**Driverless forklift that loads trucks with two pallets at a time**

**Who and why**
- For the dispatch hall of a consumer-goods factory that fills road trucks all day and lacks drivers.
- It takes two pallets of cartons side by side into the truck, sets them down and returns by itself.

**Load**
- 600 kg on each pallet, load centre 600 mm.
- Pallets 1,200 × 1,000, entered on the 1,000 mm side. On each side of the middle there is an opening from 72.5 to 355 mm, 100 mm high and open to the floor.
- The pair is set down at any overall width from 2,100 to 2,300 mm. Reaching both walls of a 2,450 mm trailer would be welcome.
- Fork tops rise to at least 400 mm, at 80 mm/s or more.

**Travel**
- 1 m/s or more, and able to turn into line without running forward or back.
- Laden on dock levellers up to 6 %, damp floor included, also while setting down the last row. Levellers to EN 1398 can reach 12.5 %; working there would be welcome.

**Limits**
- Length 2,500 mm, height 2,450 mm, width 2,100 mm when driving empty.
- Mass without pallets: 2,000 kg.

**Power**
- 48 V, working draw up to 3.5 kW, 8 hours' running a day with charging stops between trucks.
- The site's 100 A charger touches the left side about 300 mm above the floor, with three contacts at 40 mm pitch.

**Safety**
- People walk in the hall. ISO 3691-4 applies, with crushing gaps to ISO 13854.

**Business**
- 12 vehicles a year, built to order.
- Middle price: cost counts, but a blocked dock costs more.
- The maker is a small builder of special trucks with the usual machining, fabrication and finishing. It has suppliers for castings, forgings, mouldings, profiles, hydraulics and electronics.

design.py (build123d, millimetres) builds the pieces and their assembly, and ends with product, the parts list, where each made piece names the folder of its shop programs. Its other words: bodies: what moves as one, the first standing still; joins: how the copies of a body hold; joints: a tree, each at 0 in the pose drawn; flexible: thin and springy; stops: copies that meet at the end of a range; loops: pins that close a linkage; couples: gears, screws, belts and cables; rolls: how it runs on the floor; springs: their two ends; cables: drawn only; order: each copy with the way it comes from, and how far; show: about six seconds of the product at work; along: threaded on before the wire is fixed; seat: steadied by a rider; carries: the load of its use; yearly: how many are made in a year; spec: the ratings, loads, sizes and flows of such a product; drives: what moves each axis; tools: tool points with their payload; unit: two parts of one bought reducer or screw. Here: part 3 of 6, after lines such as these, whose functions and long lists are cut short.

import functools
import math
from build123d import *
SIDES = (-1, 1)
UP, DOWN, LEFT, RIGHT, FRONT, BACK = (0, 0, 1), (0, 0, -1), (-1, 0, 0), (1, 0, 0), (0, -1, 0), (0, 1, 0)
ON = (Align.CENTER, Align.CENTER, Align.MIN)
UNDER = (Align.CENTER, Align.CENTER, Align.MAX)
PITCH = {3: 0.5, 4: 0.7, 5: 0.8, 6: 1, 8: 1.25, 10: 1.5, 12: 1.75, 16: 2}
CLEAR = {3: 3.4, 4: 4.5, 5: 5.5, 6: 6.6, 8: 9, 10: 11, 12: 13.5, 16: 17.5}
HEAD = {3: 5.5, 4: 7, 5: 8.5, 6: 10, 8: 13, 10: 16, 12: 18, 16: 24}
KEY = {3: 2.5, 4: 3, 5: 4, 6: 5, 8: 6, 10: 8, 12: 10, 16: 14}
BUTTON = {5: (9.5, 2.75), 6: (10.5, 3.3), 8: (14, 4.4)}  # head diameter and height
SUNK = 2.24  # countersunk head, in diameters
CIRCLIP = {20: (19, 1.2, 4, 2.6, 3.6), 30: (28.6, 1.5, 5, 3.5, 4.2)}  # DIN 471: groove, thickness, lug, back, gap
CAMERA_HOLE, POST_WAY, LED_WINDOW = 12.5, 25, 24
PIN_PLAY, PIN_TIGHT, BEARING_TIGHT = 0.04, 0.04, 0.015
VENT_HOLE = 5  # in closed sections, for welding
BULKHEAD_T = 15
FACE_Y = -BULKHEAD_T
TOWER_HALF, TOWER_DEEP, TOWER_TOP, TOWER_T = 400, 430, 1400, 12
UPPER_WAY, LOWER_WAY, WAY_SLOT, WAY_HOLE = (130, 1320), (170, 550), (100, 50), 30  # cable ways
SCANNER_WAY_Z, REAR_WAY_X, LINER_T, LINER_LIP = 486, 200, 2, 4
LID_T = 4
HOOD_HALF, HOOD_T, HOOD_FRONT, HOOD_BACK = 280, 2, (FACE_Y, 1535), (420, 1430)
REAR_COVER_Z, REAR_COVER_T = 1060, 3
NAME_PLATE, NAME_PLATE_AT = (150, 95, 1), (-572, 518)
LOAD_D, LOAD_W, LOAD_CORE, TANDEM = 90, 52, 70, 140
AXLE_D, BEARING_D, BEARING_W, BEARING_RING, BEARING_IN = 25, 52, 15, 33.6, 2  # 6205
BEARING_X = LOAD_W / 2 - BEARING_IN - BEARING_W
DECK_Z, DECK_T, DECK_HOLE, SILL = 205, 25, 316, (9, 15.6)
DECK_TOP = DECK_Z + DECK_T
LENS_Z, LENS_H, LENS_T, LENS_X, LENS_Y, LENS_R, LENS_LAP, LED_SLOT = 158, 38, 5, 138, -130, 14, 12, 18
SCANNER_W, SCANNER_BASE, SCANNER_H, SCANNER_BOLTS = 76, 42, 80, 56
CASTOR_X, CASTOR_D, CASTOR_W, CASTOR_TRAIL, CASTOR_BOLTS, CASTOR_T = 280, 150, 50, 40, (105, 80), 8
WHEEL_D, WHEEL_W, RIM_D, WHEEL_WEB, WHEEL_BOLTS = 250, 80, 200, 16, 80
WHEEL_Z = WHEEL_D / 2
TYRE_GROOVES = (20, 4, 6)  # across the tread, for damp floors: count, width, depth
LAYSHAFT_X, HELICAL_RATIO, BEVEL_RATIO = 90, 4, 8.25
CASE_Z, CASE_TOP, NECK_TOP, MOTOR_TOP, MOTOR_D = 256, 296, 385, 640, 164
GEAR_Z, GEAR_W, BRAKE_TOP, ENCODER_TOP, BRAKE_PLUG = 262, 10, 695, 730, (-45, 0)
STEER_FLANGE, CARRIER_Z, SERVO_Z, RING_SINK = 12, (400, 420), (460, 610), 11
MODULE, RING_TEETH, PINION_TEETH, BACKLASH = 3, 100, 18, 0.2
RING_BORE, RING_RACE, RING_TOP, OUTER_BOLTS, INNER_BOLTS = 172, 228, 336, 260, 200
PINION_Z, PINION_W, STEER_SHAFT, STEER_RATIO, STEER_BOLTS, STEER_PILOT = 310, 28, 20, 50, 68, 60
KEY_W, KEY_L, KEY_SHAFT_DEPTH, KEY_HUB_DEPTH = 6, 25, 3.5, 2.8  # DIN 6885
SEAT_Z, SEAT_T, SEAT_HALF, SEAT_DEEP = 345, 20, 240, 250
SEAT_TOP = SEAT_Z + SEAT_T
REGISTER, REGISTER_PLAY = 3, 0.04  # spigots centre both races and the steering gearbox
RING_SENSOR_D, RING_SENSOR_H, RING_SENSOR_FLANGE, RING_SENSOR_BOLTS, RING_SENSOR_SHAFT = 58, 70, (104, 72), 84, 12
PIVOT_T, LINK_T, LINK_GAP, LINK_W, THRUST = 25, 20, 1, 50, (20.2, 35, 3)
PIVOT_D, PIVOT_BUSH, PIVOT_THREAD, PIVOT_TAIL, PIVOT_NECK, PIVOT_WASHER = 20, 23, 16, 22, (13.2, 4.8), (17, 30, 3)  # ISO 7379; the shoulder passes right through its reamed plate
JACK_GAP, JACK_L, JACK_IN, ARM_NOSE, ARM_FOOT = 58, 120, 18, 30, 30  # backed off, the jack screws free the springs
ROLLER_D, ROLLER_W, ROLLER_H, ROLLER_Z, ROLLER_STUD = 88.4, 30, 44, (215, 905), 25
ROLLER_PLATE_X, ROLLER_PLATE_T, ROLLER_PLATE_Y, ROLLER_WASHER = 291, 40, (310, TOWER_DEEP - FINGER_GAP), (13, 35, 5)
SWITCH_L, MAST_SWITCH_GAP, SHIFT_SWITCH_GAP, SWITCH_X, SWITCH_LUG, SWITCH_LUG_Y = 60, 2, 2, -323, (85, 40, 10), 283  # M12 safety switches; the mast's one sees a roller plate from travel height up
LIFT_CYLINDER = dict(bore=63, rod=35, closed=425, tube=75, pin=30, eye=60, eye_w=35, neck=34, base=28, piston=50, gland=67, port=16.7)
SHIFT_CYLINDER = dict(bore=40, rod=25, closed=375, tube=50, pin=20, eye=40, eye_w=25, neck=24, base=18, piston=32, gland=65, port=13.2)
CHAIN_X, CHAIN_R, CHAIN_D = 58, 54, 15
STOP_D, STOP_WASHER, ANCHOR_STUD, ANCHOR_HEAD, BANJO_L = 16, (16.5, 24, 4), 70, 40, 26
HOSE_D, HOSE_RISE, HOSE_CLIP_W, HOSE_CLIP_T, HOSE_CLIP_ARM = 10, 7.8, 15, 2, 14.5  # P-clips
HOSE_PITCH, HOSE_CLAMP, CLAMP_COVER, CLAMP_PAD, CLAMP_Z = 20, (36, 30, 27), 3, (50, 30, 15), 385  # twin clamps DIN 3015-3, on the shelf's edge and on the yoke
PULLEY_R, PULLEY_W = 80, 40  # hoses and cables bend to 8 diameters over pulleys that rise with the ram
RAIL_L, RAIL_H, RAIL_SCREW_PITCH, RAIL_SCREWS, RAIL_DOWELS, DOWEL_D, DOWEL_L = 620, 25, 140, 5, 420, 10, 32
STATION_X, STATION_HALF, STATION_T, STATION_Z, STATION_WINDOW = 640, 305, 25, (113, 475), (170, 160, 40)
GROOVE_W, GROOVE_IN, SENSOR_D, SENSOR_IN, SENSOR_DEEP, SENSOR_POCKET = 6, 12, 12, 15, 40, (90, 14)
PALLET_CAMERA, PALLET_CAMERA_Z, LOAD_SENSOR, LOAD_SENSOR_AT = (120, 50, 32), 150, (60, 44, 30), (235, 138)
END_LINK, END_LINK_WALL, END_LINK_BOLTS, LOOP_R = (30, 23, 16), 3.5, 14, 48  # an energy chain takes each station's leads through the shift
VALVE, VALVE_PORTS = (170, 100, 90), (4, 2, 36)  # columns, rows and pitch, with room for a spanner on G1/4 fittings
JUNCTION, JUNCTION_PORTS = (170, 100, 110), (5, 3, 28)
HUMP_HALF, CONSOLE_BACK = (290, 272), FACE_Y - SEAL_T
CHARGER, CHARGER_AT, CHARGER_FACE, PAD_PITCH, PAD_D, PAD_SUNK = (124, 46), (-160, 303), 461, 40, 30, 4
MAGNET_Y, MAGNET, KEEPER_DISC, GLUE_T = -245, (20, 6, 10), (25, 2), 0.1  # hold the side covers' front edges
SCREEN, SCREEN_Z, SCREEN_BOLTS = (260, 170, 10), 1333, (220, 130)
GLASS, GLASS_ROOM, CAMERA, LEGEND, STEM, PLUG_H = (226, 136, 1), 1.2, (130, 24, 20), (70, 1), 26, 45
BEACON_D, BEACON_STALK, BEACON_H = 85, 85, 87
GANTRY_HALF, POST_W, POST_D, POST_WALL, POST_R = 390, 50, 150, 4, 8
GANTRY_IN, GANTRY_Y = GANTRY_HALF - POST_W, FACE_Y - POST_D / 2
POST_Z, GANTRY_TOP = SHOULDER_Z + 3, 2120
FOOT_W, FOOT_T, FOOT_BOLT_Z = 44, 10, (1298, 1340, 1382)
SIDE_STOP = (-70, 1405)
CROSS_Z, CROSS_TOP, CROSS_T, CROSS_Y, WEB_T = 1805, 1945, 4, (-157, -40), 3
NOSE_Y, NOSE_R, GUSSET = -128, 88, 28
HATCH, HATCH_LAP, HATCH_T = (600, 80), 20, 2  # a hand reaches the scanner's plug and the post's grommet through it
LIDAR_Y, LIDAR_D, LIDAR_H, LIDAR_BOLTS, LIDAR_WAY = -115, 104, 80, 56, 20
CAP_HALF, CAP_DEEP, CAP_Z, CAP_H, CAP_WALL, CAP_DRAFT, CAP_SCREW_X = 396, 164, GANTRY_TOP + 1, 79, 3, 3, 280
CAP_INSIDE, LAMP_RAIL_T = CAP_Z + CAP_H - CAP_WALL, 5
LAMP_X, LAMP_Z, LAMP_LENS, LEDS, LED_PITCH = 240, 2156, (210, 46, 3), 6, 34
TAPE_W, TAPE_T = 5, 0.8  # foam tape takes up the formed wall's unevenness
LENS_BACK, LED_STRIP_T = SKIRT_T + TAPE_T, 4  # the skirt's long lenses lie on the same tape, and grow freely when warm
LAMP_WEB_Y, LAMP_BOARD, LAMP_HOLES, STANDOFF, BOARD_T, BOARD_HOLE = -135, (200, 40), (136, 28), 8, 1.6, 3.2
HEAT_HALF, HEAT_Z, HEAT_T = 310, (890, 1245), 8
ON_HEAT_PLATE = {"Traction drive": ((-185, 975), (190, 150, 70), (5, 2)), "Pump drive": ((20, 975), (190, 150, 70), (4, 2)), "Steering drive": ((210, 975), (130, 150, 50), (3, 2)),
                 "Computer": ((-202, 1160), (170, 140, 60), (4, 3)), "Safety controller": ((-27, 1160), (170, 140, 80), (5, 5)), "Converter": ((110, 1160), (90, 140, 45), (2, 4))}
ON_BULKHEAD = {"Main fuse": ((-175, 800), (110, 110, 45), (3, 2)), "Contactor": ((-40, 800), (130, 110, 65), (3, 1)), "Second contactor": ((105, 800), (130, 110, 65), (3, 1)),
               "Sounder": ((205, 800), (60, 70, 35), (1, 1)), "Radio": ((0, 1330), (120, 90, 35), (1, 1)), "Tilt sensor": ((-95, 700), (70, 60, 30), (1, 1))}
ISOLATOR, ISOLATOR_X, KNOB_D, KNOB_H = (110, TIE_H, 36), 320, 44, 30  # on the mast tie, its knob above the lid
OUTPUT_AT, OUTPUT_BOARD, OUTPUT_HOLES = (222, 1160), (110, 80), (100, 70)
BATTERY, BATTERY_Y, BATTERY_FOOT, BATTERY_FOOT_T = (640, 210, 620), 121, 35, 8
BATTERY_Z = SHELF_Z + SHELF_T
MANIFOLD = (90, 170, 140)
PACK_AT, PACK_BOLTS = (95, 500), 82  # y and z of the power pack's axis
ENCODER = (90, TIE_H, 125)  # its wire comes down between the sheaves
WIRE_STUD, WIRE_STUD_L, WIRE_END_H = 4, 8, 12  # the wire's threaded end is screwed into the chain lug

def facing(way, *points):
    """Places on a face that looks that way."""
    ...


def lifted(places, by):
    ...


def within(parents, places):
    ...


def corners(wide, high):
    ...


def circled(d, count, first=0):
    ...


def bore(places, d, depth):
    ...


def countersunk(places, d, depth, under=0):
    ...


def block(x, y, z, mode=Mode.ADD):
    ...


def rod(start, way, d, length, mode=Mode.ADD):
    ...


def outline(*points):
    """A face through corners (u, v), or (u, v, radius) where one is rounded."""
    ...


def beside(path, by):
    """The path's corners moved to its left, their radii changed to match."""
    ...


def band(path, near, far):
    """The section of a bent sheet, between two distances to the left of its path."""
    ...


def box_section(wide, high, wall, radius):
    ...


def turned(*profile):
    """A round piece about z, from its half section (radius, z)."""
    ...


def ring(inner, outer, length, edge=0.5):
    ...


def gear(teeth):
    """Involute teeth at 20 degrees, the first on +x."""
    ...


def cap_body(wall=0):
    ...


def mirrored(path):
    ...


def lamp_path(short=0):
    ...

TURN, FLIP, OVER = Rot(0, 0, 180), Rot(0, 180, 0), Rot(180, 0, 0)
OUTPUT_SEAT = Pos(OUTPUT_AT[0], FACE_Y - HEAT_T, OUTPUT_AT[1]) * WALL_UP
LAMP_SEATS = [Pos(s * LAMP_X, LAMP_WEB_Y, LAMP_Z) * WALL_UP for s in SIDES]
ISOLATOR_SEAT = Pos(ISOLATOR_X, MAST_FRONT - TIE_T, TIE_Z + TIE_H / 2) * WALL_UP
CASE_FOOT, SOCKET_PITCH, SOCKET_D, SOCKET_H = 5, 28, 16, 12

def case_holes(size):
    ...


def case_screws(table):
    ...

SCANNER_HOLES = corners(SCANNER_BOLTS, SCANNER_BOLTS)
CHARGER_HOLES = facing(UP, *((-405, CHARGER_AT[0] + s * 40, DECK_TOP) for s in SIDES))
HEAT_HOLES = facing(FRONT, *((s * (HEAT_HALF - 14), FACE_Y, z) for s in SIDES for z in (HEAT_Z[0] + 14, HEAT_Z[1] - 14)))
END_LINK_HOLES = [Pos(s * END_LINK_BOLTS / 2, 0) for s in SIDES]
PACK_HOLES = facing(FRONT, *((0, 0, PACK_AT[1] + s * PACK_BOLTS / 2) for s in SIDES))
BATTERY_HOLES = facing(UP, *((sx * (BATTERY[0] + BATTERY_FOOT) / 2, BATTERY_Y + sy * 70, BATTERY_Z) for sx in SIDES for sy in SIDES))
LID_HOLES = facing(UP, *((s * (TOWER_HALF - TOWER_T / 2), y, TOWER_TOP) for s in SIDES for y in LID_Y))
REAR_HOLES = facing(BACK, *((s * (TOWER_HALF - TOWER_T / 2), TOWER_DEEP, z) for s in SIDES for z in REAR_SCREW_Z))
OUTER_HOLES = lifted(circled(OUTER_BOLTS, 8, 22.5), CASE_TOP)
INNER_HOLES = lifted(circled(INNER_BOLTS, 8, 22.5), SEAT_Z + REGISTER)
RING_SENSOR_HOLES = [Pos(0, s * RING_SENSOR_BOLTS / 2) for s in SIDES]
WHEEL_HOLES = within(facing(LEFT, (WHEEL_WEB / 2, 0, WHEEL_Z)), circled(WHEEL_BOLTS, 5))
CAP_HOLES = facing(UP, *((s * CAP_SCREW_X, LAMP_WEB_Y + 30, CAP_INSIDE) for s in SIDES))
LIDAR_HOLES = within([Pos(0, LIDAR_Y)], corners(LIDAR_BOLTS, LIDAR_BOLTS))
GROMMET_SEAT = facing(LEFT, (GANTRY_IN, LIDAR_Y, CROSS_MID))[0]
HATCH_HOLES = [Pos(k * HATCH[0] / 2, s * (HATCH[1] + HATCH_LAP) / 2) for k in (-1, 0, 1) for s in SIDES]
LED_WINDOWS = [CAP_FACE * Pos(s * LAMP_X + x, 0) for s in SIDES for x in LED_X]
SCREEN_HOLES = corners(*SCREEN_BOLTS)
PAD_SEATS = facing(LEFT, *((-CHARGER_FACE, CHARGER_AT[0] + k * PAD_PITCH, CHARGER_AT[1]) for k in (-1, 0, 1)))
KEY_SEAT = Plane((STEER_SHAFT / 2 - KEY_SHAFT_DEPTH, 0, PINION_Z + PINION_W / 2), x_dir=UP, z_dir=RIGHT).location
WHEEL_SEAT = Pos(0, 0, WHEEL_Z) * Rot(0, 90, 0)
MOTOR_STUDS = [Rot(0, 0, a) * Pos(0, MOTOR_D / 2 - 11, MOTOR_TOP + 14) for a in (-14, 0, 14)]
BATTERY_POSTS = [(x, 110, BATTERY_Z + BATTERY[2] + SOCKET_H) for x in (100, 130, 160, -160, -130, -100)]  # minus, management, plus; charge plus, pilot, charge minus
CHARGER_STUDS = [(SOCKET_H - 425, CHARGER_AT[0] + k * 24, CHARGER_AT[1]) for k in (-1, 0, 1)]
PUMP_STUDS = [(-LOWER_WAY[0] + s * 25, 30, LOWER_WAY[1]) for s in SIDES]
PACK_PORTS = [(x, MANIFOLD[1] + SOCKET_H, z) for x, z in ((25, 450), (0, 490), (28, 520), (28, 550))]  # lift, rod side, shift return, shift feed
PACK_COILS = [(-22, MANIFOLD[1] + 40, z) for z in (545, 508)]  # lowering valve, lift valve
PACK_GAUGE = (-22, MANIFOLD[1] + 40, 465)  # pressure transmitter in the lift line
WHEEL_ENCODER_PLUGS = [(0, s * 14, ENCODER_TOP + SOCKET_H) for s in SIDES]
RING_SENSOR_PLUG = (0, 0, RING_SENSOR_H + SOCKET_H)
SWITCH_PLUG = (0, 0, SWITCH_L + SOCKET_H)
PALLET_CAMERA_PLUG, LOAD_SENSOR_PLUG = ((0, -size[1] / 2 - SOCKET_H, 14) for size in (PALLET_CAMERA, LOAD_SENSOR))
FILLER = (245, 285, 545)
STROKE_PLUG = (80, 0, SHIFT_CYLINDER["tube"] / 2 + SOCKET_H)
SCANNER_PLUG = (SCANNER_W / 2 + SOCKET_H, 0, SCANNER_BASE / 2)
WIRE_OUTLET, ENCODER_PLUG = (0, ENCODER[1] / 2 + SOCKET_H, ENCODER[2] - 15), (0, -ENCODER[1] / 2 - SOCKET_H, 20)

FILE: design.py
def make_lid():
    with BuildPart() as lid:
        with BuildSketch(Plane.XY.offset(TOWER_TOP)):
            right = [(HUMP_HALF[0], FACE_Y), (GANTRY_IN - 10, FACE_Y + 1), (TOWER_HALF + 4, FACE_Y + 1, 4), (TOWER_HALF + 4, TOWER_DEEP + 4, 6)]
            add(outline(*right, *mirrored(right)))
            with Locations((0, 200)):
                RectangleRounded(2 * HOOD_HALF - 80, 320, 20, mode=Mode.SUBTRACT)  # the battery's and encoder's leads stand up into the hood
            with Locations((ISOLATOR_X, ISOLATOR_SEAT.position.Y - ISOLATOR[2] / 2)):
                Circle(KNOB_D / 2 + 2, mode=Mode.SUBTRACT)
        extrude(amount=LID_T)
        bore(lifted(LID_HOLES, LID_T), CLEAR[6], LID_T)
    return lid.part


HOOD_PATH = [(HOOD_FRONT[0], TOWER_TOP + LID_T), (*HOOD_FRONT, 5), (*HOOD_BACK, 5), (HOOD_BACK[0], TOWER_TOP + LID_T)]


def make_hood():
    with BuildPart() as hood:
        with BuildSketch(Plane.YZ):
            add(band(HOOD_PATH, -HOOD_T, 0))
        extrude(amount=HOOD_HALF, both=True)
    return hood.part


def make_hood_cheek():
    with BuildPart() as cheek:
        with BuildSketch(Plane.YZ):
            add(outline(*beside(HOOD_PATH, -HOOD_T)))
        extrude(amount=HOOD_T / 2, both=True)
    return cheek.part


def make_rear_cover():
    with BuildPart() as cover:
        with BuildSketch(Plane.XZ.offset(-TOWER_DEEP)):
            with Locations((0, (REAR_COVER_Z + TOWER_TOP - 2) / 2)):
                RectangleRounded(2 * TOWER_HALF + 8, TOWER_TOP - 2 - REAR_COVER_Z, 6)
                with GridLocations(150, 24, 4, 5):
                    SlotOverall(110, 8, mode=Mode.SUBTRACT)
        extrude(amount=-REAR_COVER_T)
        bore(lifted(REAR_HOLES, REAR_COVER_T), CLEAR[6], REAR_COVER_T)
    return cover.part


def make_name_plate():
    with BuildPart() as plate:
        with BuildSketch():
            RectangleRounded(*NAME_PLATE[:2], 4)
        extrude(amount=NAME_PLATE[2])
    return plate.part


# Gantry


def make_right_post():
    x = GANTRY_HALF - POST_W / 2
    with BuildPart() as post:
        with BuildSketch(Plane.XY.offset(POST_Z)):
            with Locations((x, GANTRY_Y)):
                add(box_section(POST_W, POST_D, POST_WALL, POST_R))
        extrude(amount=GANTRY_TOP - POST_Z)
        bore(facing(RIGHT, (GANTRY_HALF, *SIDE_STOP)), 22, POST_WALL)  # M22 x 1.5 for the stop button
        bore([GROMMET_SEAT], POST_WAY, POST_WALL)
    return post.part


def make_left_post():
    with BuildPart() as post:
        add(make_right_post())
        mirror(about=Plane.YZ, mode=Mode.REPLACE)
    return post.part


def make_top_bar():
    with BuildPart() as bar:
        with BuildSketch(Plane.YZ):
            add(box_section(POST_D, POST_W, POST_WALL, POST_R))
        extrude(amount=GANTRY_IN, both=True)
        bore([Pos(0, 0, POST_W / 2)], VENT_HOLE, POST_WALL)
    return bar.part


def make_gantry_foot():
    with BuildPart() as foot:
        with BuildSketch(Plane.XZ.offset(BULKHEAD_T)):
            with Locations((0, FOOT_BOLT_Z[1])):
                Rectangle(FOOT_W, FOOT_BOLT_Z[2] - FOOT_BOLT_Z[0] + 36)
            with Locations(*((0, z) for z in FOOT_BOLT_Z)):
                Circle(CLEAR[10] / 2, mode=Mode.SUBTRACT)
        extrude(amount=FOOT_T)
    return foot.part


def crossbar_outline():
    with BuildSketch() as face:
        add(outline((-GANTRY_IN, CROSS_Y[0]), (GANTRY_IN, CROSS_Y[0]), (GANTRY_IN, CROSS_Y[1]), (-GANTRY_IN, CROSS_Y[1])))
        with Locations((0, NOSE_Y)):
            Circle(NOSE_R)
    return face.sketch


def make_crossbar_top():
    with BuildPart() as plate:
        extrude(crossbar_outline(), amount=CROSS_T)
        bore([Pos(0, LIDAR_Y, CROSS_T)], LIDAR_WAY, CROSS_T)
        bore(lifted(LIDAR_HOLES, CROSS_T), CLEAR[6], CROSS_T)
    return plate.part


def make_crossbar_bottom():
    with BuildPart() as plate:
        extrude(crossbar_outline(), amount=CROSS_T)
        bore(lifted(LIDAR_HOLES, CROSS_T), 14, CROSS_T)  # for the scanner's screws and their key
    return plate.part


def make_crossbar_web():
    with BuildPart() as web:
        Box(2 * GANTRY_IN, WEB_T, CROSS_TOP - CROSS_Z - 2 * CROSS_T, align=ON)
    return web.part


def make_crossbar_back():
    with BuildPart() as web:
        with BuildSketch():
            Rectangle(2 * GANTRY_IN, CROSS_TOP - CROSS_Z - 2 * CROSS_T)
            RectangleRounded(*HATCH, 15, mode=Mode.SUBTRACT)
        extrude(amount=-WEB_T)
        bore(HATCH_HOLES, 5, WEB_T)
    return web.part


def make_crossbar_cover():
    with BuildPart() as cover:
        with BuildSketch():
            RectangleRounded(HATCH[0] + 2 * HATCH_LAP, HATCH[1] + 2 * HATCH_LAP, 6)
        extrude(amount=HATCH_T)
        bore(lifted(HATCH_HOLES, HATCH_T), CLEAR[5], HATCH_T)
    return cover.part


def nose_path():
    r, wrap = NOSE_R - 1, math.radians(62)
    tip = NOSE_Y - r / math.cos(wrap)
    end = CROSS_Y[0] + 1
    return [(s * (end - tip) / math.tan(wrap), end - WEB_T * math.cos(wrap)) if s else (0, tip, r) for s in (1, 0, -1)]


def make_crossbar_nose():
    with BuildPart() as nose:
        with BuildSketch():
            add(band(nose_path(), -WEB_T, 0))
        extrude(amount=CROSS_TOP - CROSS_Z - 2 * CROSS_T)
    return nose.part


def make_gusset():
    with BuildPart() as gusset:
        with BuildSketch(Plane.XZ):
            add(outline((0, 0), (-GUSSET, 0), (-GUSSET, -4), (-4, -GUSSET), (0, -GUSSET)))
        extrude(amount=CROSS_T / 2, both=True)
    return gusset.part


LAMP_RAIL_PATH = [(LAMP_WEB_Y + 45, GANTRY_TOP), (LAMP_WEB_Y, GANTRY_TOP, 2 * LAMP_RAIL_T), (LAMP_WEB_Y, CAP_INSIDE, 2 * LAMP_RAIL_T), (LAMP_WEB_Y + 45, CAP_INSIDE)]


def make_lamp_rail():
    with BuildPart() as rail:
        with BuildSketch(Plane.YZ):
            add(band(LAMP_RAIL_PATH, -LAMP_RAIL_T, 0))
        extrude(amount=GANTRY_IN - 10, both=True)
        bore(CAP_HOLES, 5, LAMP_RAIL_T)
        bore(within(LAMP_SEATS, corners(*LAMP_HOLES)), 3, LAMP_RAIL_T)
    return rail.part


def make_cap():
    with BuildPart() as cap:
        add(cap_body())
        add(cap_body(CAP_WALL), mode=Mode.SUBTRACT)
        bore(lifted(CAP_HOLES, CAP_WALL), CLEAR[5], CAP_WALL)
        bore(LED_WINDOWS, LED_WINDOW, CAP_WALL + 1)  # behind the lenses
    return cap.part


def make_cap_lens():
    with BuildPart() as lens:
        with BuildSketch():
            RectangleRounded(*LAMP_LENS[:2], 8)
        extrude(amount=LAMP_LENS[2])
    return lens.part


def make_lens_tape():
    with BuildPart() as tape:
        with BuildSketch():
            add(box_section(*LAMP_LENS[:2], TAPE_W, 8))
        extrude(amount=TAPE_T)
    return tape.part


# Electrical plate and boards


def make_heat_plate():
    with BuildPart() as plate:
        with BuildSketch(Plane.XZ.offset(BULKHEAD_T)):
            with Locations((0, sum(HEAT_Z) / 2)):
                RectangleRounded(2 * HEAT_HALF, HEAT_Z[1] - HEAT_Z[0], 8)
        extrude(amount=HEAT_T)
        bore(lifted(HEAT_HOLES, HEAT_T), CLEAR[8], HEAT_T)
        bore(case_screws(ON_HEAT_PLATE), 5, HEAT_T)
        bore(within([OUTPUT_SEAT], corners(*OUTPUT_HOLES)), 3, HEAT_T)
    return plate.part


def board(size, holes):
    with BuildPart() as laminate:
        Box(*size, BOARD_T, align=ON)
        bore(lifted(corners(*holes), BOARD_T), BOARD_HOLE, BOARD_T)
    return laminate.part


def make_output_board():
    return board(OUTPUT_BOARD, OUTPUT_HOLES)


def make_lamp_board():
    return board(LAMP_BOARD, LAMP_HOLES)


# Standard parts


def shank(d, top, length):
    edge = 0.1 * d
    return [(0, -length), (d / 2 - edge, -length), (d / 2, edge - length), (d / 2, top)]


def with_key(body, top, across):
    with BuildPart() as screw:
        add(body)
        with BuildSketch(Plane.XY.offset(top)):
            RegularPolygon(across / 2, 6, major_radius=False)
        extrude(amount=-0.6 * across, mode=Mode.SUBTRACT)
    return screw.part


@functools.cache
def socket_screw(d, length):
    return with_key(turned(*shank(d, 0, length), (HEAD[d] / 2, 0), (HEAD[d] / 2, 0.9 * d), (HEAD[d] / 2 - 0.1 * d, d), (0, d)), d, KEY[d])


@functools.cache
def button_screw(d, length):
    across, high = BUTTON[d]
    return with_key(turned(*shank(d, 0, length), (across / 2, 0), (across / 2, 0.65 * high, 0.5 * high), (0.2 * across, high), (0, high)), high, KEY[d] - 1)


@functools.cache
def sunk_screw(d, length):
    return with_key(turned(*shank(d, (1 - SUNK) * d / 2, length), (SUNK * d / 2, 0), (0, 0)), 0, 0.6 * d)


@functools.cache
def nut(d, across, high):
    with BuildPart() as part:
        with BuildSketch():
            RegularPolygon(across / 2, 6, major_radius=False)
            Circle(d / 2, mode=Mode.SUBTRACT)
        extrude(amount=high)
    return part.part


def make_jack_screw():
    with BuildPart() as screw:
        add(turned(*shank(12, 0, JACK_L), (0, 0)))
        with BuildSketch():
            RegularPolygon(9, 6, major_radius=False)
        extrude(amount=7.5)
    return screw.part


def make_pot_magnet():
    d, high, stud = MAGNET
    return turned(*shank(6, 0, stud), (d / 2 - 0.5, 0), (d / 2, 0.5), (d / 2, high), (0, high))


def make_hose_clip():
    """Lies on z = 0; the hose runs along y, and the screw stands at +x."""
    with BuildPart() as clip:
        rod((0, -HOSE_CLIP_W / 2 - 1.2, HOSE_RISE), BACK, 2 * HOSE_RISE + 1.6, HOSE_CLIP_W + 2.4)
        split(bisect_by=Plane.XY)
        block((0, HOSE_CLIP_ARM + HOSE_CLIP_W / 2), (-HOSE_CLIP_W / 2, HOSE_CLIP_W / 2), (0, HOSE_CLIP_T))
        fillet(clip.edges().filter_by(Axis.Z).group_by(Axis.X)[-1], 0.4 * HOSE_CLIP_W)
        rod((0, -HOSE_CLIP_W, HOSE_RISE), BACK, HOSE_D, 2 * HOSE_CLIP_W, Mode.SUBTRACT)
        bore([Pos(HOSE_CLIP_ARM, 0, HOSE_CLIP_T)], 6.4, HOSE_CLIP_T)
    return clip.part


def make_hose_clamp():
    """Lies on z = 0; two hoses run along y, and one screw draws the cover down between them."""
    wide, long, high = HOSE_CLAMP
    with BuildPart() as clamp:
        with BuildSketch():
            RectangleRounded(wide, long, 3)
        extrude(amount=high + CLAMP_COVER)
        for s in SIDES:
            rod((s * HOSE_PITCH / 2, -long / 2, high / 2), BACK, HOSE_D, long, Mode.SUBTRACT)
        bore([Pos(0, 0, high + CLAMP_COVER)], CLEAR[6], high + CLAMP_COVER)
    return clamp.part

def make_hose_pulley():
    rim_r, floor, half = PULLEY_R + HOSE_D / 2, PULLEY_R - HOSE_D / 2, HOSE_D / 2 + 0.5
    side = [(rim_r, HOSE_PITCH / 2 - half - 1), (floor, HOSE_PITCH / 2 - half, 5), (floor, HOSE_PITCH / 2 + half, 5), (rim_r, HOSE_PITCH / 2 + half + 1), (rim_r, PULLEY_W / 2, 1),
            (floor - 8, PULLEY_W / 2), (floor - 10, 6, 3), (28, 6, 3), (26, PULLEY_W / 2), (LIFT_CYLINDER["pin"] / 2 + 0.05, PULLEY_W / 2)]
    return turned(*side, *((p[0], -p[1], *p[2:]) for p in side[::-1]))


def make_end_link():
    long, wide, high = END_LINK
    with BuildPart() as link:
        Box(long, wide, high, align=ON)
        with Locations((0, 0, END_LINK_WALL)):
            Box(long, wide - 2 * END_LINK_WALL, high, align=ON, mode=Mode.SUBTRACT)
        countersunk(lifted(END_LINK_HOLES, END_LINK_WALL), 4, END_LINK_WALL)
    return link.part


@functools.cache
def sleeve(inner, outer, length):
    return ring(inner, outer, length, 0.3)


@functools.cache
def circlip(d):
    groove, thick, lug, back, gap = CIRCLIP[d]
    inner, hole_x = groove / 2, gap / 2 + 2
    with BuildPart() as clip:
        with BuildSketch() as flat:
            with Locations((0, 0.2 * back)):
                Circle(inner + 0.8 * back)
            with Locations(*((s * hole_x, -0.6 * inner) for s in SIDES)):
                Rectangle(4, inner + lug, align=(Align.CENTER, Align.MAX))
            Circle(inner + lug, mode=Mode.INTERSECT)
            Circle(inner, mode=Mode.SUBTRACT)
            Rectangle(gap, inner + 2 * lug, align=(Align.CENTER, Align.MAX), mode=Mode.SUBTRACT)
            fillet(flat.vertices(), 0.15 * back)
            with Locations(*((s * hole_x, -math.sqrt((inner + lug - 2) ** 2 - hole_x**2)) for s in SIDES)):
                Circle(1, mode=Mode.SUBTRACT)
        extrude(amount=thick)
    return clip.part


def make_dowel():
    r = DOWEL_D / 2
    return turned((0, 0), (r - 1, 0), (r, 1), (r, DOWEL_L - 1), (r - 1, DOWEL_L), (0, DOWEL_L))


def make_pivot_screw():
    shoulder, (neck, neck_l) = PIVOT_T + THRUST[2] + LINK_T + 2 * LINK_GAP, PIVOT_NECK
    return with_key(turned(*shank(PIVOT_THREAD, -neck_l, PIVOT_TAIL), (neck / 2, -neck_l), (neck / 2, 0), (PIVOT_D / 2 - 0.02, 0), (PIVOT_D / 2 - 0.02, shoulder), (15, shoulder), (15, shoulder + 13), (14, shoulder + 14), (0, shoulder + 14)), shoulder + 14, 10)


def make_standoff():
    flats, undercut = 5.5, 1.5 * PITCH[3]
    with BuildPart() as standoff:
        Cylinder(0.59 * flats, STANDOFF, align=ON)
        chamfer(standoff.edges().filter_by(GeomType.CIRCLE), 0.08 * flats)
        with BuildSketch():
            RegularPolygon(flats / 2, 6, major_radius=False, rotation=30)
        extrude(amount=STANDOFF, mode=Mode.INTERSECT)
        bore([Pos(0, 0, STANDOFF)], 3, 6)
        rod((0, 0, 0), DOWN, 3 - 1.3 * PITCH[3], undercut)
        add(turned(*shank(3, -undercut, 6), (0, -undercut)))
    return standoff.part


def make_key():
    with BuildPart() as key:
        with BuildSketch():
            SlotOverall(KEY_L, KEY_W)
        extrude(amount=KEY_W)
        chamfer(key.edges().group_by(Axis.Z)[0] + key.edges().group_by(Axis.Z)[-1], 0.3)
    return key.part


def make_chain_anchor():
    with BuildPart() as anchor:
        add(turned(*shank(16, 0, ANCHOR_STUD), (0, 0)))
        Box(22, 22, ANCHOR_HEAD, align=ON)
        block((-CHAIN_D / 2 - 0.2, CHAIN_D / 2 + 0.2), (-11, 11), (ANCHOR_HEAD - 22, ANCHOR_HEAD), Mode.SUBTRACT)
        rod((-11, 0, ANCHOR_HEAD - 10), RIGHT, 6, 22)
    return anchor.part


def make_mast_roller():
    """The stud lies under z = 0; the side thrust roller stands out of the face."""
    face, stud = ROLLER_H - 3, ROLLER_STUD / 2 - 0.02
    with BuildPart() as roller:
        add(turned((0, 1 - ROLLER_PLATE_T), (stud - 1, 1 - ROLLER_PLATE_T), (stud, 2 - ROLLER_PLATE_T), (stud, 0), (29.5, 0), (29.5, face - ROLLER_W),
                   (ROLLER_D / 2, face - ROLLER_W, 2), (ROLLER_D / 2, face, 3), (29.5, face), (29.5, face - 1), (0, face - 1)))
        rod((0, -10, ROLLER_H - 16), BACK, 30, 20)  # set back, so that the side pads bear first
        bore(facing(DOWN, (0, 0, 1 - ROLLER_PLATE_T)), 12, 25)
    return roller.part


def make_grease_nipple():
    thread_l, hexagon, top = 5.5, 3, 10.5
    with BuildPart() as nipple:
        add(turned(*shank(6, 0, thread_l), (3, hexagon), (2.45, 4.4), (2.45, 5.8), (3.25, 6.8), (3.25, 7.9), (1.6, top), (0, top)))
        with BuildSketch():
            RegularPolygon(3.5, 6, major_radius=False, rotation=30)
        extrude(amount=hexagon)
        bore([Pos(0, 0, top)], 2, 1)
        with Locations((0, 0, top - 0.9)):
            Sphere(0.9)  # the ball that closes it
        rod((0, 0, -thread_l), UP, 2.5, thread_l + hexagon, Mode.SUBTRACT)
    return nipple.part


# Wheels and castors


def make_load_core():
    half, seat, r = LOAD_W / 2, BEARING_X, (BEARING_D - BEARING_TIGHT) / 2
    return turned((r, -half), (LOAD_CORE / 2, -half), (LOAD_CORE / 2, half), (r, half), (r, seat), (22, seat), (22, -seat), (r, -seat))


def tread(inner, outer, wide, edge):
    return turned((inner / 2, -wide / 2), (outer / 2, -wide / 2, edge), (outer / 2, wide / 2, edge), (inner / 2, wide / 2))


def make_load_tread():
    return tread(LOAD_CORE, LOAD_D, LOAD_W, 3)


def make_castor_plate():
    with BuildPart() as plate:
        with BuildSketch(Plane.XY.offset(DECK_Z)):
            RectangleRounded(CASTOR_BOLTS[0] + 30, CASTOR_BOLTS[1] + 30, 10)
        extrude(amount=-CASTOR_T)
        rod((0, 0, DECK_Z - CASTOR_T), DOWN, 94, 12)
        bore(lifted(corners(*CASTOR_BOLTS), DECK_Z), CLEAR[10], CASTOR_T)
    return plate.part


def make_castor_fork():
    top, axle, half = DECK_Z - CASTOR_T - 12, CASTOR_D / 2, CASTOR_W / 2 + 3
    with BuildPart() as fork:
        with BuildSketch(Plane.YZ):
            add(outline((45, top - 6), (45, top - 35, 20), (-CASTOR_TRAIL + 12, axle - 22, 18), (-CASTOR_TRAIL - 26, axle - 22, 18), (-58, top - 6)))
        extrude(amount=half + 8, both=True)
        block((-half, half), (-100, 100), (0, top - 16), Mode.SUBTRACT)
        rod((0, 0, top), DOWN, 100, 10)
        rod((-half - 14, -CASTOR_TRAIL, axle), RIGHT, 20, 2 * half + 28)
    return fork.part


def make_castor_wheel():
    r, half = CASTOR_D / 2, CASTOR_W / 2
    right = [(10.05, half + 2.8), (24, half + 2.8), (26, 8), (r - 22, 8), (r - 20, half), (r, half, 5)]
    return turned(*right, *((p[0], -p[1], *p[2:]) for p in right[::-1]))


def make_drive_rim():
    half, inner = WHEEL_W / 2, RIM_D / 2 - 12
    right = [(15, WHEEL_WEB / 2), (inner, WHEEL_WEB / 2, 8), (inner, half), (RIM_D / 2, half)]
    with BuildPart() as rim_:
        add(turned(*right, *((p[0], -p[1], *p[2:]) for p in right[::-1])))
        bore([WHEEL_SEAT.inverse() * p for p in lifted(WHEEL_HOLES, WHEEL_WEB)], CLEAR[12], WHEEL_WEB)
    return rim_.part


def make_drive_tyre():
    count, wide, deep = TYRE_GROOVES
    with BuildPart() as tyre:
        add(tread(RIM_D, WHEEL_D, WHEEL_W, 8))
        with Locations(*circled(WHEEL_D, count, 180 / count)):
            Box(2 * deep, wide, WHEEL_W + 2, mode=Mode.SUBTRACT)
    return tyre.part


# Drive unit


def make_gear_case():
    with BuildPart() as case:
        rod((45, 0, WHEEL_Z), RIGHT, 160, 83)
        chamfer(case.edges().sort_by(Axis.X)[-1], 14)
        rod((30, 0, WHEEL_Z), RIGHT, 90, 15)
        with BuildSketch(Plane.XY.offset(WHEEL_Z)):
            with Locations((LAYSHAFT_X - 4, 0)):
                RectangleRounded(68, 80, 16)
        extrude(amount=CASE_Z - WHEEL_Z)
        rod((0, 0, CASE_Z), UP, 292, CASE_TOP - CASE_Z)
        rod((LAYSHAFT_X, 0, CASE_Z), UP, 164, CASE_TOP - CASE_Z)
        rod((0, 0, CASE_TOP), UP, RING_RACE + REGISTER_PLAY, REGISTER)
        rod((0, 0, CASE_TOP), UP, MOTOR_D - 8, NECK_TOP - CASE_TOP)
        rod((55, 0, WHEEL_Z), RIGHT, 140, 50, Mode.SUBTRACT)
        rod((30, 0, WHEEL_Z), RIGHT, 50.1, 88, Mode.SUBTRACT)
        rod((LAYSHAFT_X, 0, 180), UP, 24.1, 110, Mode.SUBTRACT)
        rod((LAYSHAFT_X, 0, GEAR_Z - 2), UP, 148, GEAR_W + 4, Mode.SUBTRACT)
        rod((0, 0, GEAR_Z - 2), UP, 44, NECK_TOP, Mode.SUBTRACT)
        bore(OUTER_HOLES, 10, 19)
    return case.part


def make_output_shaft():
    with BuildPart() as shaft:
        rod((-WHEEL_WEB / 2, 0, WHEEL_Z), RIGHT, 29.95, WHEEL_WEB)
        rod((WHEEL_WEB / 2, 0, WHEEL_Z), RIGHT, 110, 21.8)
        rod((WHEEL_WEB / 2, 0, WHEEL_Z), RIGHT, 50, 109.8)
        rod((LAYSHAFT_X - 24, 0, WHEEL_Z), RIGHT, 132, 15)
        bore(WHEEL_HOLES, 12, 21.8)
    return shaft.part


def make_layshaft():
    wheel = LAYSHAFT_X * HELICAL_RATIO / (HELICAL_RATIO + 1)
    return turned((0, 168), (7, 168), (8, 196), (12, 196), (12, GEAR_Z), (wheel, GEAR_Z), (wheel, GEAR_Z + GEAR_W), (12, GEAR_Z + GEAR_W), (12, 289.8), (0, 289.8))


def make_traction_rotor():
    pinion, low, high = LAYSHAFT_X / (HELICAL_RATIO + 1) - 0.5, NECK_TOP + 25, MOTOR_TOP - 25
    return turned((0, GEAR_Z), (pinion, GEAR_Z), (pinion, GEAR_Z + GEAR_W), (12, GEAR_Z + GEAR_W), (12, low), (45, low), (45, high), (12, high), (12, BRAKE_TOP + 20), (0, BRAKE_TOP + 20))


def make_traction_stator():
    low, high = NECK_TOP + 24.8, MOTOR_TOP - 24.8
    with BuildPart() as stator:
        add(turned((12.05, NECK_TOP), (MOTOR_D / 2, NECK_TOP, 2), (MOTOR_D / 2, MOTOR_TOP, 2), (12.05, MOTOR_TOP), (12.05, high), (45.5, high), (45.5, low), (12.05, low)))
        with BuildSketch(Plane.XY.offset(low)):
            with PolarLocations(MOTOR_D / 2, 20):
                Rectangle(16, 12)
        extrude(amount=high - low, mode=Mode.SUBTRACT)
        with Locations(*MOTOR_STUDS):
            Cylinder(6, 14, align=UNDER)
    return stator.part


def make_brake():
    with BuildPart() as brake:
        add(turned((12.2, MOTOR_TOP), (62, MOTOR_TOP), (62, MOTOR_TOP + 8), (58, MOTOR_TOP + 8), (58, MOTOR_TOP + 18), (62, MOTOR_TOP + 18), (62, BRAKE_TOP, 3), (12.2, BRAKE_TOP)))
        rod((*BRAKE_PLUG, BRAKE_TOP), UP, 12, SOCKET_H)
    return brake.part


def make_traction_encoder():
    with BuildPart() as encoder:
        add(turned((12.2, BRAKE_TOP), (29, BRAKE_TOP), (29, ENCODER_TOP, 3), (0, ENCODER_TOP), (0, BRAKE_TOP + 21), (12.2, BRAKE_TOP + 21)))
        for plug in WHEEL_ENCODER_PLUGS:
            rod(plug, DOWN, 12, SOCKET_H)
    return encoder.part


def make_ring_sensor():
    """An absolute encoder with its own pinion in the ring's teeth, opposite the steering's."""
    with BuildPart() as sensor:
        with BuildSketch():
            SlotOverall(*RING_SENSOR_FLANGE, rotation=90)
        extrude(amount=CASE_FOOT)
        add(turned((0, -SEAT_T), (STEER_PILOT / 2 - 1, -SEAT_T), (STEER_PILOT / 2, 1 - SEAT_T), (STEER_PILOT / 2, 0), (RING_SENSOR_D / 2, 0), (RING_SENSOR_D / 2, RING_SENSOR_H, 3), (0, RING_SENSOR_H)))
        rod(RING_SENSOR_PLUG, DOWN, 12, SOCKET_H)
        rod((0, 0, 0), DOWN, RING_SENSOR_SHAFT + 0.1, SEAT_T, Mode.SUBTRACT)
        rod((0, 0, 0), UP, 2 * RING_SENSOR_SHAFT + 0.4, 10.2, Mode.SUBTRACT)
        bore(lifted(RING_SENSOR_HOLES, CASE_FOOT), CLEAR[5], CASE_FOOT)
    return sensor.part


def make_sensor_pinion():
    low, wide = PINION_Z + PINION_W / 2 - SEAT_TOP, 10
    with BuildPart() as pinion:
        with BuildSketch(Plane.XY.offset(low)):
            add(gear(PINION_TEETH))
        extrude(amount=wide)
        rod((0, 0, low), UP, RING_SENSOR_SHAFT, 1 - low)
        rod((0, 0, 0.1), UP, 2 * RING_SENSOR_SHAFT, 10)
    return pinion.part


def make_outer_ring():
    with BuildPart() as toothed:
        with BuildSketch(Plane.XY.offset(RING_TOP)):
            add(gear(RING_TEETH))
        extrude(amount=-PINION_W)
        rod((0, 0, CASE_TOP), UP, OUTER_BOLTS + 22, RING_TOP - CASE_TOP)
        bore([Pos(0, 0, RING_TOP)], RING_RACE + 0.1, RING_TOP - CASE_TOP)
        bore(lifted(OUTER_HOLES, RING_TOP - CASE_TOP), CLEAR[10], RING_TOP - CASE_TOP)
        bore(lifted(OUTER_HOLES, RING_TOP - CASE_TOP), 17.5, RING_SINK)
    return toothed.part


def make_inner_ring():
    top = SEAT_Z + REGISTER
    with BuildPart() as race:
        add(turned((RING_BORE / 2, CASE_TOP + 4), (RING_RACE / 2, CASE_TOP + 4), (RING_RACE / 2, top - 0.5), (RING_RACE / 2 - 0.5, top), (RING_BORE / 2, top)))
        bore(INNER_HOLES, 10, 30)
    return race.part


def make_steering_gearbox():
    with BuildPart() as gearbox:
        with BuildSketch(Plane.XY.offset(SEAT_TOP)):
            RectangleRounded(86, 86, 8)
        extrude(amount=STEER_FLANGE)
        rod((0, 0, SEAT_TOP - 10), UP, STEER_PILOT, 10)
        rod((0, 0, SEAT_TOP), UP, 80, SERVO_Z[0] - SEAT_TOP)
        rod((0, 0, SEAT_TOP - 10), UP, 26.1, 120, Mode.SUBTRACT)
        rod((0, 0, CARRIER_Z[0] - 0.2), UP, 61, 45, Mode.SUBTRACT)
        bore(lifted(corners(STEER_BOLTS, STEER_BOLTS), SEAT_TOP + STEER_FLANGE), CLEAR[6], STEER_FLANGE)
    return gearbox.part


def make_steering_output():
    r, shoulder = STEER_SHAFT / 2 - 0.01, PINION_Z + PINION_W
    with BuildPart() as output:
        add(turned((0, PINION_Z + 0.5), (r - 1, PINION_Z + 0.5), (r, PINION_Z + 1.5), (r, shoulder), (13, shoulder), (13, CARRIER_Z[0]), (30, CARRIER_Z[0]), (30, CARRIER_Z[1]), (9.5, CARRIER_Z[1]), (9.5, CARRIER_Z[0] + 4), (0, CARRIER_Z[0] + 4)))
        with BuildSketch(Plane(KEY_SEAT)):
            SlotOverall(KEY_L, KEY_W)
        extrude(amount=KEY_W, mode=Mode.SUBTRACT)
        bore(facing(DOWN, (0, 0, PINION_Z + 0.5)), 8, 19)
    return output.part


def make_steering_stator():
    low, high = SERVO_Z
    with BuildPart() as stator:
        with BuildSketch(Plane.XY.offset(low)):
            RectangleRounded(60, 60, 9)
        extrude(amount=high - low)
        rod((0, 0, low), UP, 10.1, 130, Mode.SUBTRACT)
        rod((0, 0, low + 9.8), UP, 31, 100.4, Mode.SUBTRACT)
        for s in SIDES:
            rod((s * 14, 0, high), UP, SOCKET_D, SOCKET_H)
    return stator.part


def make_steering_rotor():
    low = SERVO_Z[0] + 10
    return turned((0, CARRIER_Z[0] + 4.5), (9, CARRIER_Z[0] + 4.5), (9, CARRIER_Z[1] + 2), (5, CARRIER_Z[1] + 2), (5, low), (15, low), (15, low + 100), (5, low + 100), (5, low + 118), (0, low + 118))


# Hydraulics


def eye(size, x, way):
    rod((x, -size["eye_w"] / 2, 0), BACK, size["eye"], size["eye_w"])
    block((x, x + way * size["neck"]), (-size["eye_w"] / 2, size["eye_w"] / 2), (-0.4 * size["eye"], 0.4 * size["eye"]))
    rod((x, -size["eye_w"] / 2, 0), BACK, size["pin"] + 0.2, size["eye_w"], Mode.SUBTRACT)


def ports(size):
    return [(x, 0, size["tube"] / 2 + 10) for x in (size["neck"] + size["base"] + 4, size["closed"] - size["neck"] - 12 - size["gland"])]


def barrel(size, sensor=False):
    """The rear pin lies along y at the origin, the rod points to +x."""
    tail, front = size["neck"] + size["base"], size["closed"] - size["neck"] - 12
    with BuildPart() as tube:
        rod((size["neck"], 0, 0), RIGHT, size["tube"], front - size["neck"])
        chamfer(tube.edges().filter_by(GeomType.CIRCLE), 2)
        for port in ports(size):
            rod(port, DOWN, size["port"] + 8, port[2])
            rod(port, DOWN, size["port"], 12, Mode.SUBTRACT)
        if sensor:
            rod(STROKE_PLUG, DOWN, 12, STROKE_PLUG[2])
        rod((tail, 0, 0), RIGHT, size["bore"], front - size["gland"] - tail, Mode.SUBTRACT)
        rod((tail, 0, 0), RIGHT, size["rod"] + 0.1, front - tail, Mode.SUBTRACT)
        eye(size, 0, 1)
    return tube.part


def piston_rod(size):
    tail = size["neck"] + size["base"]
    with BuildPart() as part:
        rod((tail, 0, 0), RIGHT, size["bore"] - 0.1, size["piston"])
        rod((tail, 0, 0), RIGHT, size["rod"], size["closed"] - size["neck"] + 2 - tail)
        eye(size, size["closed"], -1)
    return part.part


def make_lift_barrel():
    return barrel(LIFT_CYLINDER)


def make_lift_rod():
    return piston_rod(LIFT_CYLINDER)


def make_shift_barrel():
    return barrel(SHIFT_CYLINDER, sensor=True)


def make_shift_rod():
    return piston_rod(SHIFT_CYLINDER)


def make_banjo():
    with BuildPart() as banjo:
        Cylinder(LIFT_CYLINDER["port"] / 2, 9, align=UNDER)
        Cylinder(13, 16, align=ON)
        with BuildSketch(Plane.XY.offset(16)):
            RegularPolygon(11, 6, major_radius=False)
        extrude(amount=6)
        rod((0, 0, 8), RIGHT, 14, BANJO_L)
    return banjo.part


def make_power_pack():
    y, z = PACK_AT
    with BuildPart() as pack:
        with BuildSketch(Plane.XZ.offset(-MANIFOLD[1])):
            with Locations((0, z)):
                RectangleRounded(MANIFOLD[0], MANIFOLD[2], 4)
        extrude(amount=MANIFOLD[1])
        with Locations(*facing(RIGHT, (MANIFOLD[0] / 2, y, z))):
            add(turned((0, 0), (60, 0), (60, 15), (80, 15, 10), (80, 280, 25), (0, 280)))  # tank
        with Locations(*facing(LEFT, (-MANIFOLD[0] / 2, y, z))):
            add(turned((0, 0), (55, 0), (55, 20), (65, 20, 3), (65, 230, 12), (0, 230)))  # motor
        rod((FILLER[0], y, FILLER[2]), BACK, 30, FILLER[1] - y)
        rod((*FILLER[:2], FILLER[2] - 18), UP, 36, 63)  # filler and breather, in the open behind the shelf
        for stud in PUMP_STUDS:
            rod(stud, BACK, 12, 40)
        for coil in PACK_COILS:
            rod(coil, FRONT, 30, coil[1] - MANIFOLD[1])
        rod(PACK_GAUGE, FRONT, 22, PACK_GAUGE[1] - MANIFOLD[1])
        for port in PACK_PORTS:
            rod(port, FRONT, 16, port[1] - MANIFOLD[1])
        bore(PACK_HOLES, 10, 25)
    return pack.part


# Electrical units


def sockets(size, grid):
    """The mouths of a case's sockets, row by row from its top left."""
    return [((i - (grid[0] - 1) / 2) * SOCKET_PITCH, ((grid[1] - 1) / 2 - j) * SOCKET_PITCH, size[2] + SOCKET_H) for j in range(grid[1]) for i in range(grid[0])]


def case(size, mouths):
    with BuildPart() as unit:
        with BuildSketch():
            RectangleRounded(*size[:2], 4)
        extrude(amount=CASE_FOOT)
        with BuildSketch():
            RectangleRounded(size[0] - 28, size[1], 6)
        extrude(amount=size[2])
        fillet(unit.edges().group_by(Axis.Z)[-1], 3)
        for mouth, way in mouths:
            rod(mouth, -Vector(way), SOCKET_D, SOCKET_H)
        bore(lifted(case_holes(size), CASE_FOOT), CLEAR[5], CASE_FOOT)
    return unit.part


def wall_unit(name):
    _, size, grid = (ON_HEAT_PLATE | ON_BULKHEAD)[name]
    return case(size, [(mouth, UP) for mouth in sockets(size, grid)])


def top_sockets(size, grid):
    """The mouths on the upper side of a case on the carriage, row by row from the bar; the yoke stands behind the first."""
    columns, rows, pitch = grid
    return [((i - (columns - 1) / 2) * pitch, size[1] / 2 + SOCKET_H, STATION_T + 12 + j * pitch) for j in range(rows) for i in range(columns)]


def make_shift_valve():
    return case(VALVE, [(mouth, BACK) for mouth in top_sockets(VALVE, VALVE_PORTS)[:7]])


def make_junction_box():
    return case(JUNCTION, [(mouth, BACK) for mouth in top_sockets(JUNCTION, JUNCTION_PORTS)])


def make_pallet_camera():
    with BuildPart() as camera:
        add(case(PALLET_CAMERA, [(PALLET_CAMERA_PLUG, FRONT)]))
        bore([Pos(s * 25, 0, PALLET_CAMERA[2]) for s in SIDES], 18, 1)
    return camera.part


def make_load_sensor():
    with BuildPart() as sensor:
        add(case(LOAD_SENSOR, [(LOAD_SENSOR_PLUG, FRONT)]))
        bore([Pos(0, 8, LOAD_SENSOR[2])], 14, 1)
    return sensor.part


def make_isolator():
    foot = TOWER_TOP + LID_T - ISOLATOR_SEAT.position.Z
    with BuildPart() as isolator:
        add(case(ISOLATOR, [(mouth, UP) for mouth in sockets(ISOLATOR, (2, 2))]))
        with Locations(*facing(BACK, (0, ISOLATOR[1] / 2, ISOLATOR[2] / 2))):
            Cylinder(12, foot - ISOLATOR[1] / 2, align=ON)
        rod((0, foot - 2 * LID_T, ISOLATOR[2] / 2), BACK, KNOB_D, 2 * LID_T + 8)
        block((-KNOB_D / 2 + 2, KNOB_D / 2 - 2), (foot, foot + KNOB_H), (ISOLATOR[2] / 2 - 6, ISOLATOR[2] / 2 + 6))
        bore([Pos(0, foot + KNOB_H - 10, ISOLATOR[2])], 8, ISOLATOR[2])  # for a padlock
    return isolator.part


def make_height_encoder():
    return case(ENCODER, [(WIRE_OUTLET, BACK), (ENCODER_PLUG, FRONT)])


def make_wire_end():
    with BuildPart() as end:
        add(turned(*shank(WIRE_STUD, WIRE_END_H, WIRE_STUD_L), (0, WIRE_END_H)))
        with BuildSketch():
            RegularPolygon(3.5, 6, major_radius=False)
        extrude(amount=3)
    return end.part


def make_battery():
    wide, deep, high = BATTERY
    with BuildPart() as battery:
        with BuildSketch(Plane.XY.offset(BATTERY_Z)):
            with Locations((0, BATTERY_Y)):
                RectangleRounded(wide, deep, 8)
        extrude(amount=high)
        block((-wide / 2 - BATTERY_FOOT, wide / 2 + BATTERY_FOOT), (BATTERY_Y - 85, BATTERY_Y + 85), (BATTERY_Z, BATTERY_Z + BATTERY_FOOT_T))
        for post in BATTERY_POSTS:
            rod(post, DOWN, SOCKET_D, SOCKET_H)
        for s in SIDES:
            rod((s * 260 - 5, BATTERY_Y, BATTERY_Z + high + 12), RIGHT, 40, 10)  # lifting eyes
            rod((s * 260 - 5, BATTERY_Y, BATTERY_Z + high + 14), RIGHT, 20, 10, Mode.SUBTRACT)
        bore(lifted(BATTERY_HOLES, BATTERY_FOOT_T), CLEAR[10], BATTERY_FOOT_T)
    return battery.part


def make_brush_plate():
    y, z = CHARGER_AT
    with BuildPart() as plate:
        with BuildSketch(Plane.YZ.offset(-CHARGER_FACE)):
            with Locations(CHARGER_AT):
                RectangleRounded(*CHARGER, 4)
        extrude(amount=CHARGER_FACE - 425)
        block((-440, -425), (y - CHARGER[0] / 2, y + CHARGER[0] / 2), (DECK_TOP, z))
        block((-440, -392), (y - CHARGER[0] / 2, y + CHARGER[0] / 2), (DECK_TOP, DECK_TOP + CASE_FOOT))
        for stud in CHARGER_STUDS:
            rod(stud, LEFT, 12, SOCKET_H)
        bore(PAD_SEATS, PAD_D, PAD_SUNK)
        bore(lifted(CHARGER_HOLES, CASE_FOOT), CLEAR[6], CASE_FOOT)
    return plate.part


def make_brush_pad():
    return turned((0, -PAD_SUNK), (PAD_D / 2, -PAD_SUNK), (PAD_D / 2, 1), (PAD_D / 2 - 2, 2), (0, 2))


def make_fork_sensor():
    return turned(*shank(SENSOR_D, 0, SENSOR_DEEP), (0, 0))


def make_safety_switch():
    """Its sensing face lies on z = 0."""
    r = SENSOR_D / 2
    return turned((0, 0), (r - 0.5, 0), (r, 0.5), (r, SWITCH_L), (r - 1, SWITCH_L), (r - 1, SWITCH_PLUG[2]), (0, SWITCH_PLUG[2]))


def make_light_strip():
    with BuildPart() as strip:
        with BuildSketch():
            add(band(lamp_path(LENS_LAP + 2), LENS_BACK - LED_STRIP_T, LENS_BACK))
        extrude(amount=LED_SLOT / 2 - 2, both=True)
    return strip.part


# Sensors and controls


def make_safety_scanner():
    with BuildPart() as scanner:
        with BuildSketch():
            RectangleRounded(SCANNER_W, SCANNER_W, 8)
        extrude(amount=SCANNER_BASE)
        add(turned((0, SCANNER_BASE), (29, SCANNER_BASE), (35, SCANNER_H - 6), (35, SCANNER_H, 3), (0, SCANNER_H)))
        rod(SCANNER_PLUG, LEFT, SOCKET_D, SOCKET_H)
        bore([OVER * p for p in SCANNER_HOLES], 5, 18)
    return scanner.part


def make_lidar():
    r = LIDAR_D / 2
    with BuildPart() as lidar:
        add(turned((0, 0), (r, 0), (r, 22, 2), (r - 3, 24), (r - 3, LIDAR_H - 20), (r, LIDAR_H - 18), (r, LIDAR_H, 8), (0, LIDAR_H)))
        Cylinder(SOCKET_D / 2, SOCKET_H, align=UNDER)
        bore([OVER * p for p in corners(LIDAR_BOLTS, LIDAR_BOLTS)], 6, 11)
    return lidar.part


def make_screen_bezel():
    with BuildPart() as bezel:
        with BuildSketch():
            RectangleRounded(*SCREEN[:2], 10)
        extrude(amount=SCREEN[2])
        fillet(bezel.edges().group_by(Axis.Z)[-1], 3)
        with Locations((0, 0, SCREEN[2])):
            Box(GLASS[0] + 2 * GLASS_ROOM, GLASS[1] + 2 * GLASS_ROOM, GLASS[2], align=UNDER, mode=Mode.SUBTRACT)
        Cylinder(11, STEM, align=UNDER)
        bore([OVER * p for p in SCREEN_HOLES], 4, 8)
    return bezel.part


def make_screen_glass():
    with BuildPart() as glass:
        Box(*GLASS, align=UNDER)
    return glass.part


def operator(*head):
    """A 22 mm control that bears on z = 0, from its head's half section."""
    return turned((0, -STEM), (8, -STEM), (8, 10 - STEM), (11, 10 - STEM), (11, 0), *head)


def grommet(hole, inner, panel):
    """Its flange lies under the panel, its barb over z = 0."""
    r, lip = hole / 2, 3
    return turned((inner / 2, -lip - panel), (r + lip, -lip - panel), (r + lip, -panel), (r, -panel), (r, 0), (r + 1, 0), (r - 1, lip), (inner / 2, lip))


def make_edge_trim():
    with BuildPart() as trim:
        for grow, low, high, mode in ((LINER_LIP, -BULKHEAD_T - LINER_T, -BULKHEAD_T, Mode.ADD), (0, -BULKHEAD_T, 0, Mode.ADD), (LINER_LIP, 0, LINER_T, Mode.ADD), (-LINER_T, -BULKHEAD_T - LINER_T, LINER_T, Mode.SUBTRACT)):
            with BuildSketch(Plane.XY.offset(low)):
                SlotOverall(*(size + 2 * grow for size in WAY_SLOT))
            extrude(amount=high - low, mode=mode)
    return trim.part


def make_stop_button():
    return operator((15, 0), (15, 10), (11, 12), (11, 18), (20, 20), (20, 31, 7), (0, 33))


def make_push_button():
    return operator((15, 0), (15, 9, 2), (11.5, 9), (11.5, 7), (0, 7))


def make_key_switch():
    with BuildPart() as switch:
        add(operator((15, 0), (15, 12, 3), (0, 12)))
        with BuildSketch(Plane.YZ):
            add(outline((-4, 12), (4, 12), (11, 22, 4), (11, 38, 6), (-11, 38, 6), (-11, 22, 4)))
        extrude(amount=1.2, both=True)
    return switch.part


def make_pendant_socket():
    return operator((16, 0), (16, 6), (13, 8), (13, PLUG_H - 14), (8, PLUG_H), (0, PLUG_H))


def make_beacon_foot():
    return operator((24, 0), (24, 8), (16, 14), (16, BEACON_STALK - 16), (BEACON_D / 2 - 4, BEACON_STALK - 6), (BEACON_D / 2 - 4, BEACON_STALK), (0, BEACON_STALK))


def make_beacon_lens():
    r, top = BEACON_D / 2, BEACON_STALK + BEACON_H
    return turned((0, BEACON_STALK), (r, BEACON_STALK), (r - 2, top, 10), (0, top))


def make_camera():
    with BuildPart() as camera:
        with BuildSketch():
            SlotOverall(*CAMERA[:2])
        extrude(amount=CAMERA[2])
        fillet(camera.edges().group_by(Axis.Z)[-1], 3)
        bore([Pos(s * 30, 0, CAMERA[2]) for s in SIDES], 10, 1)
        Cylinder(6, STEM, align=UNDER)
    return camera.part
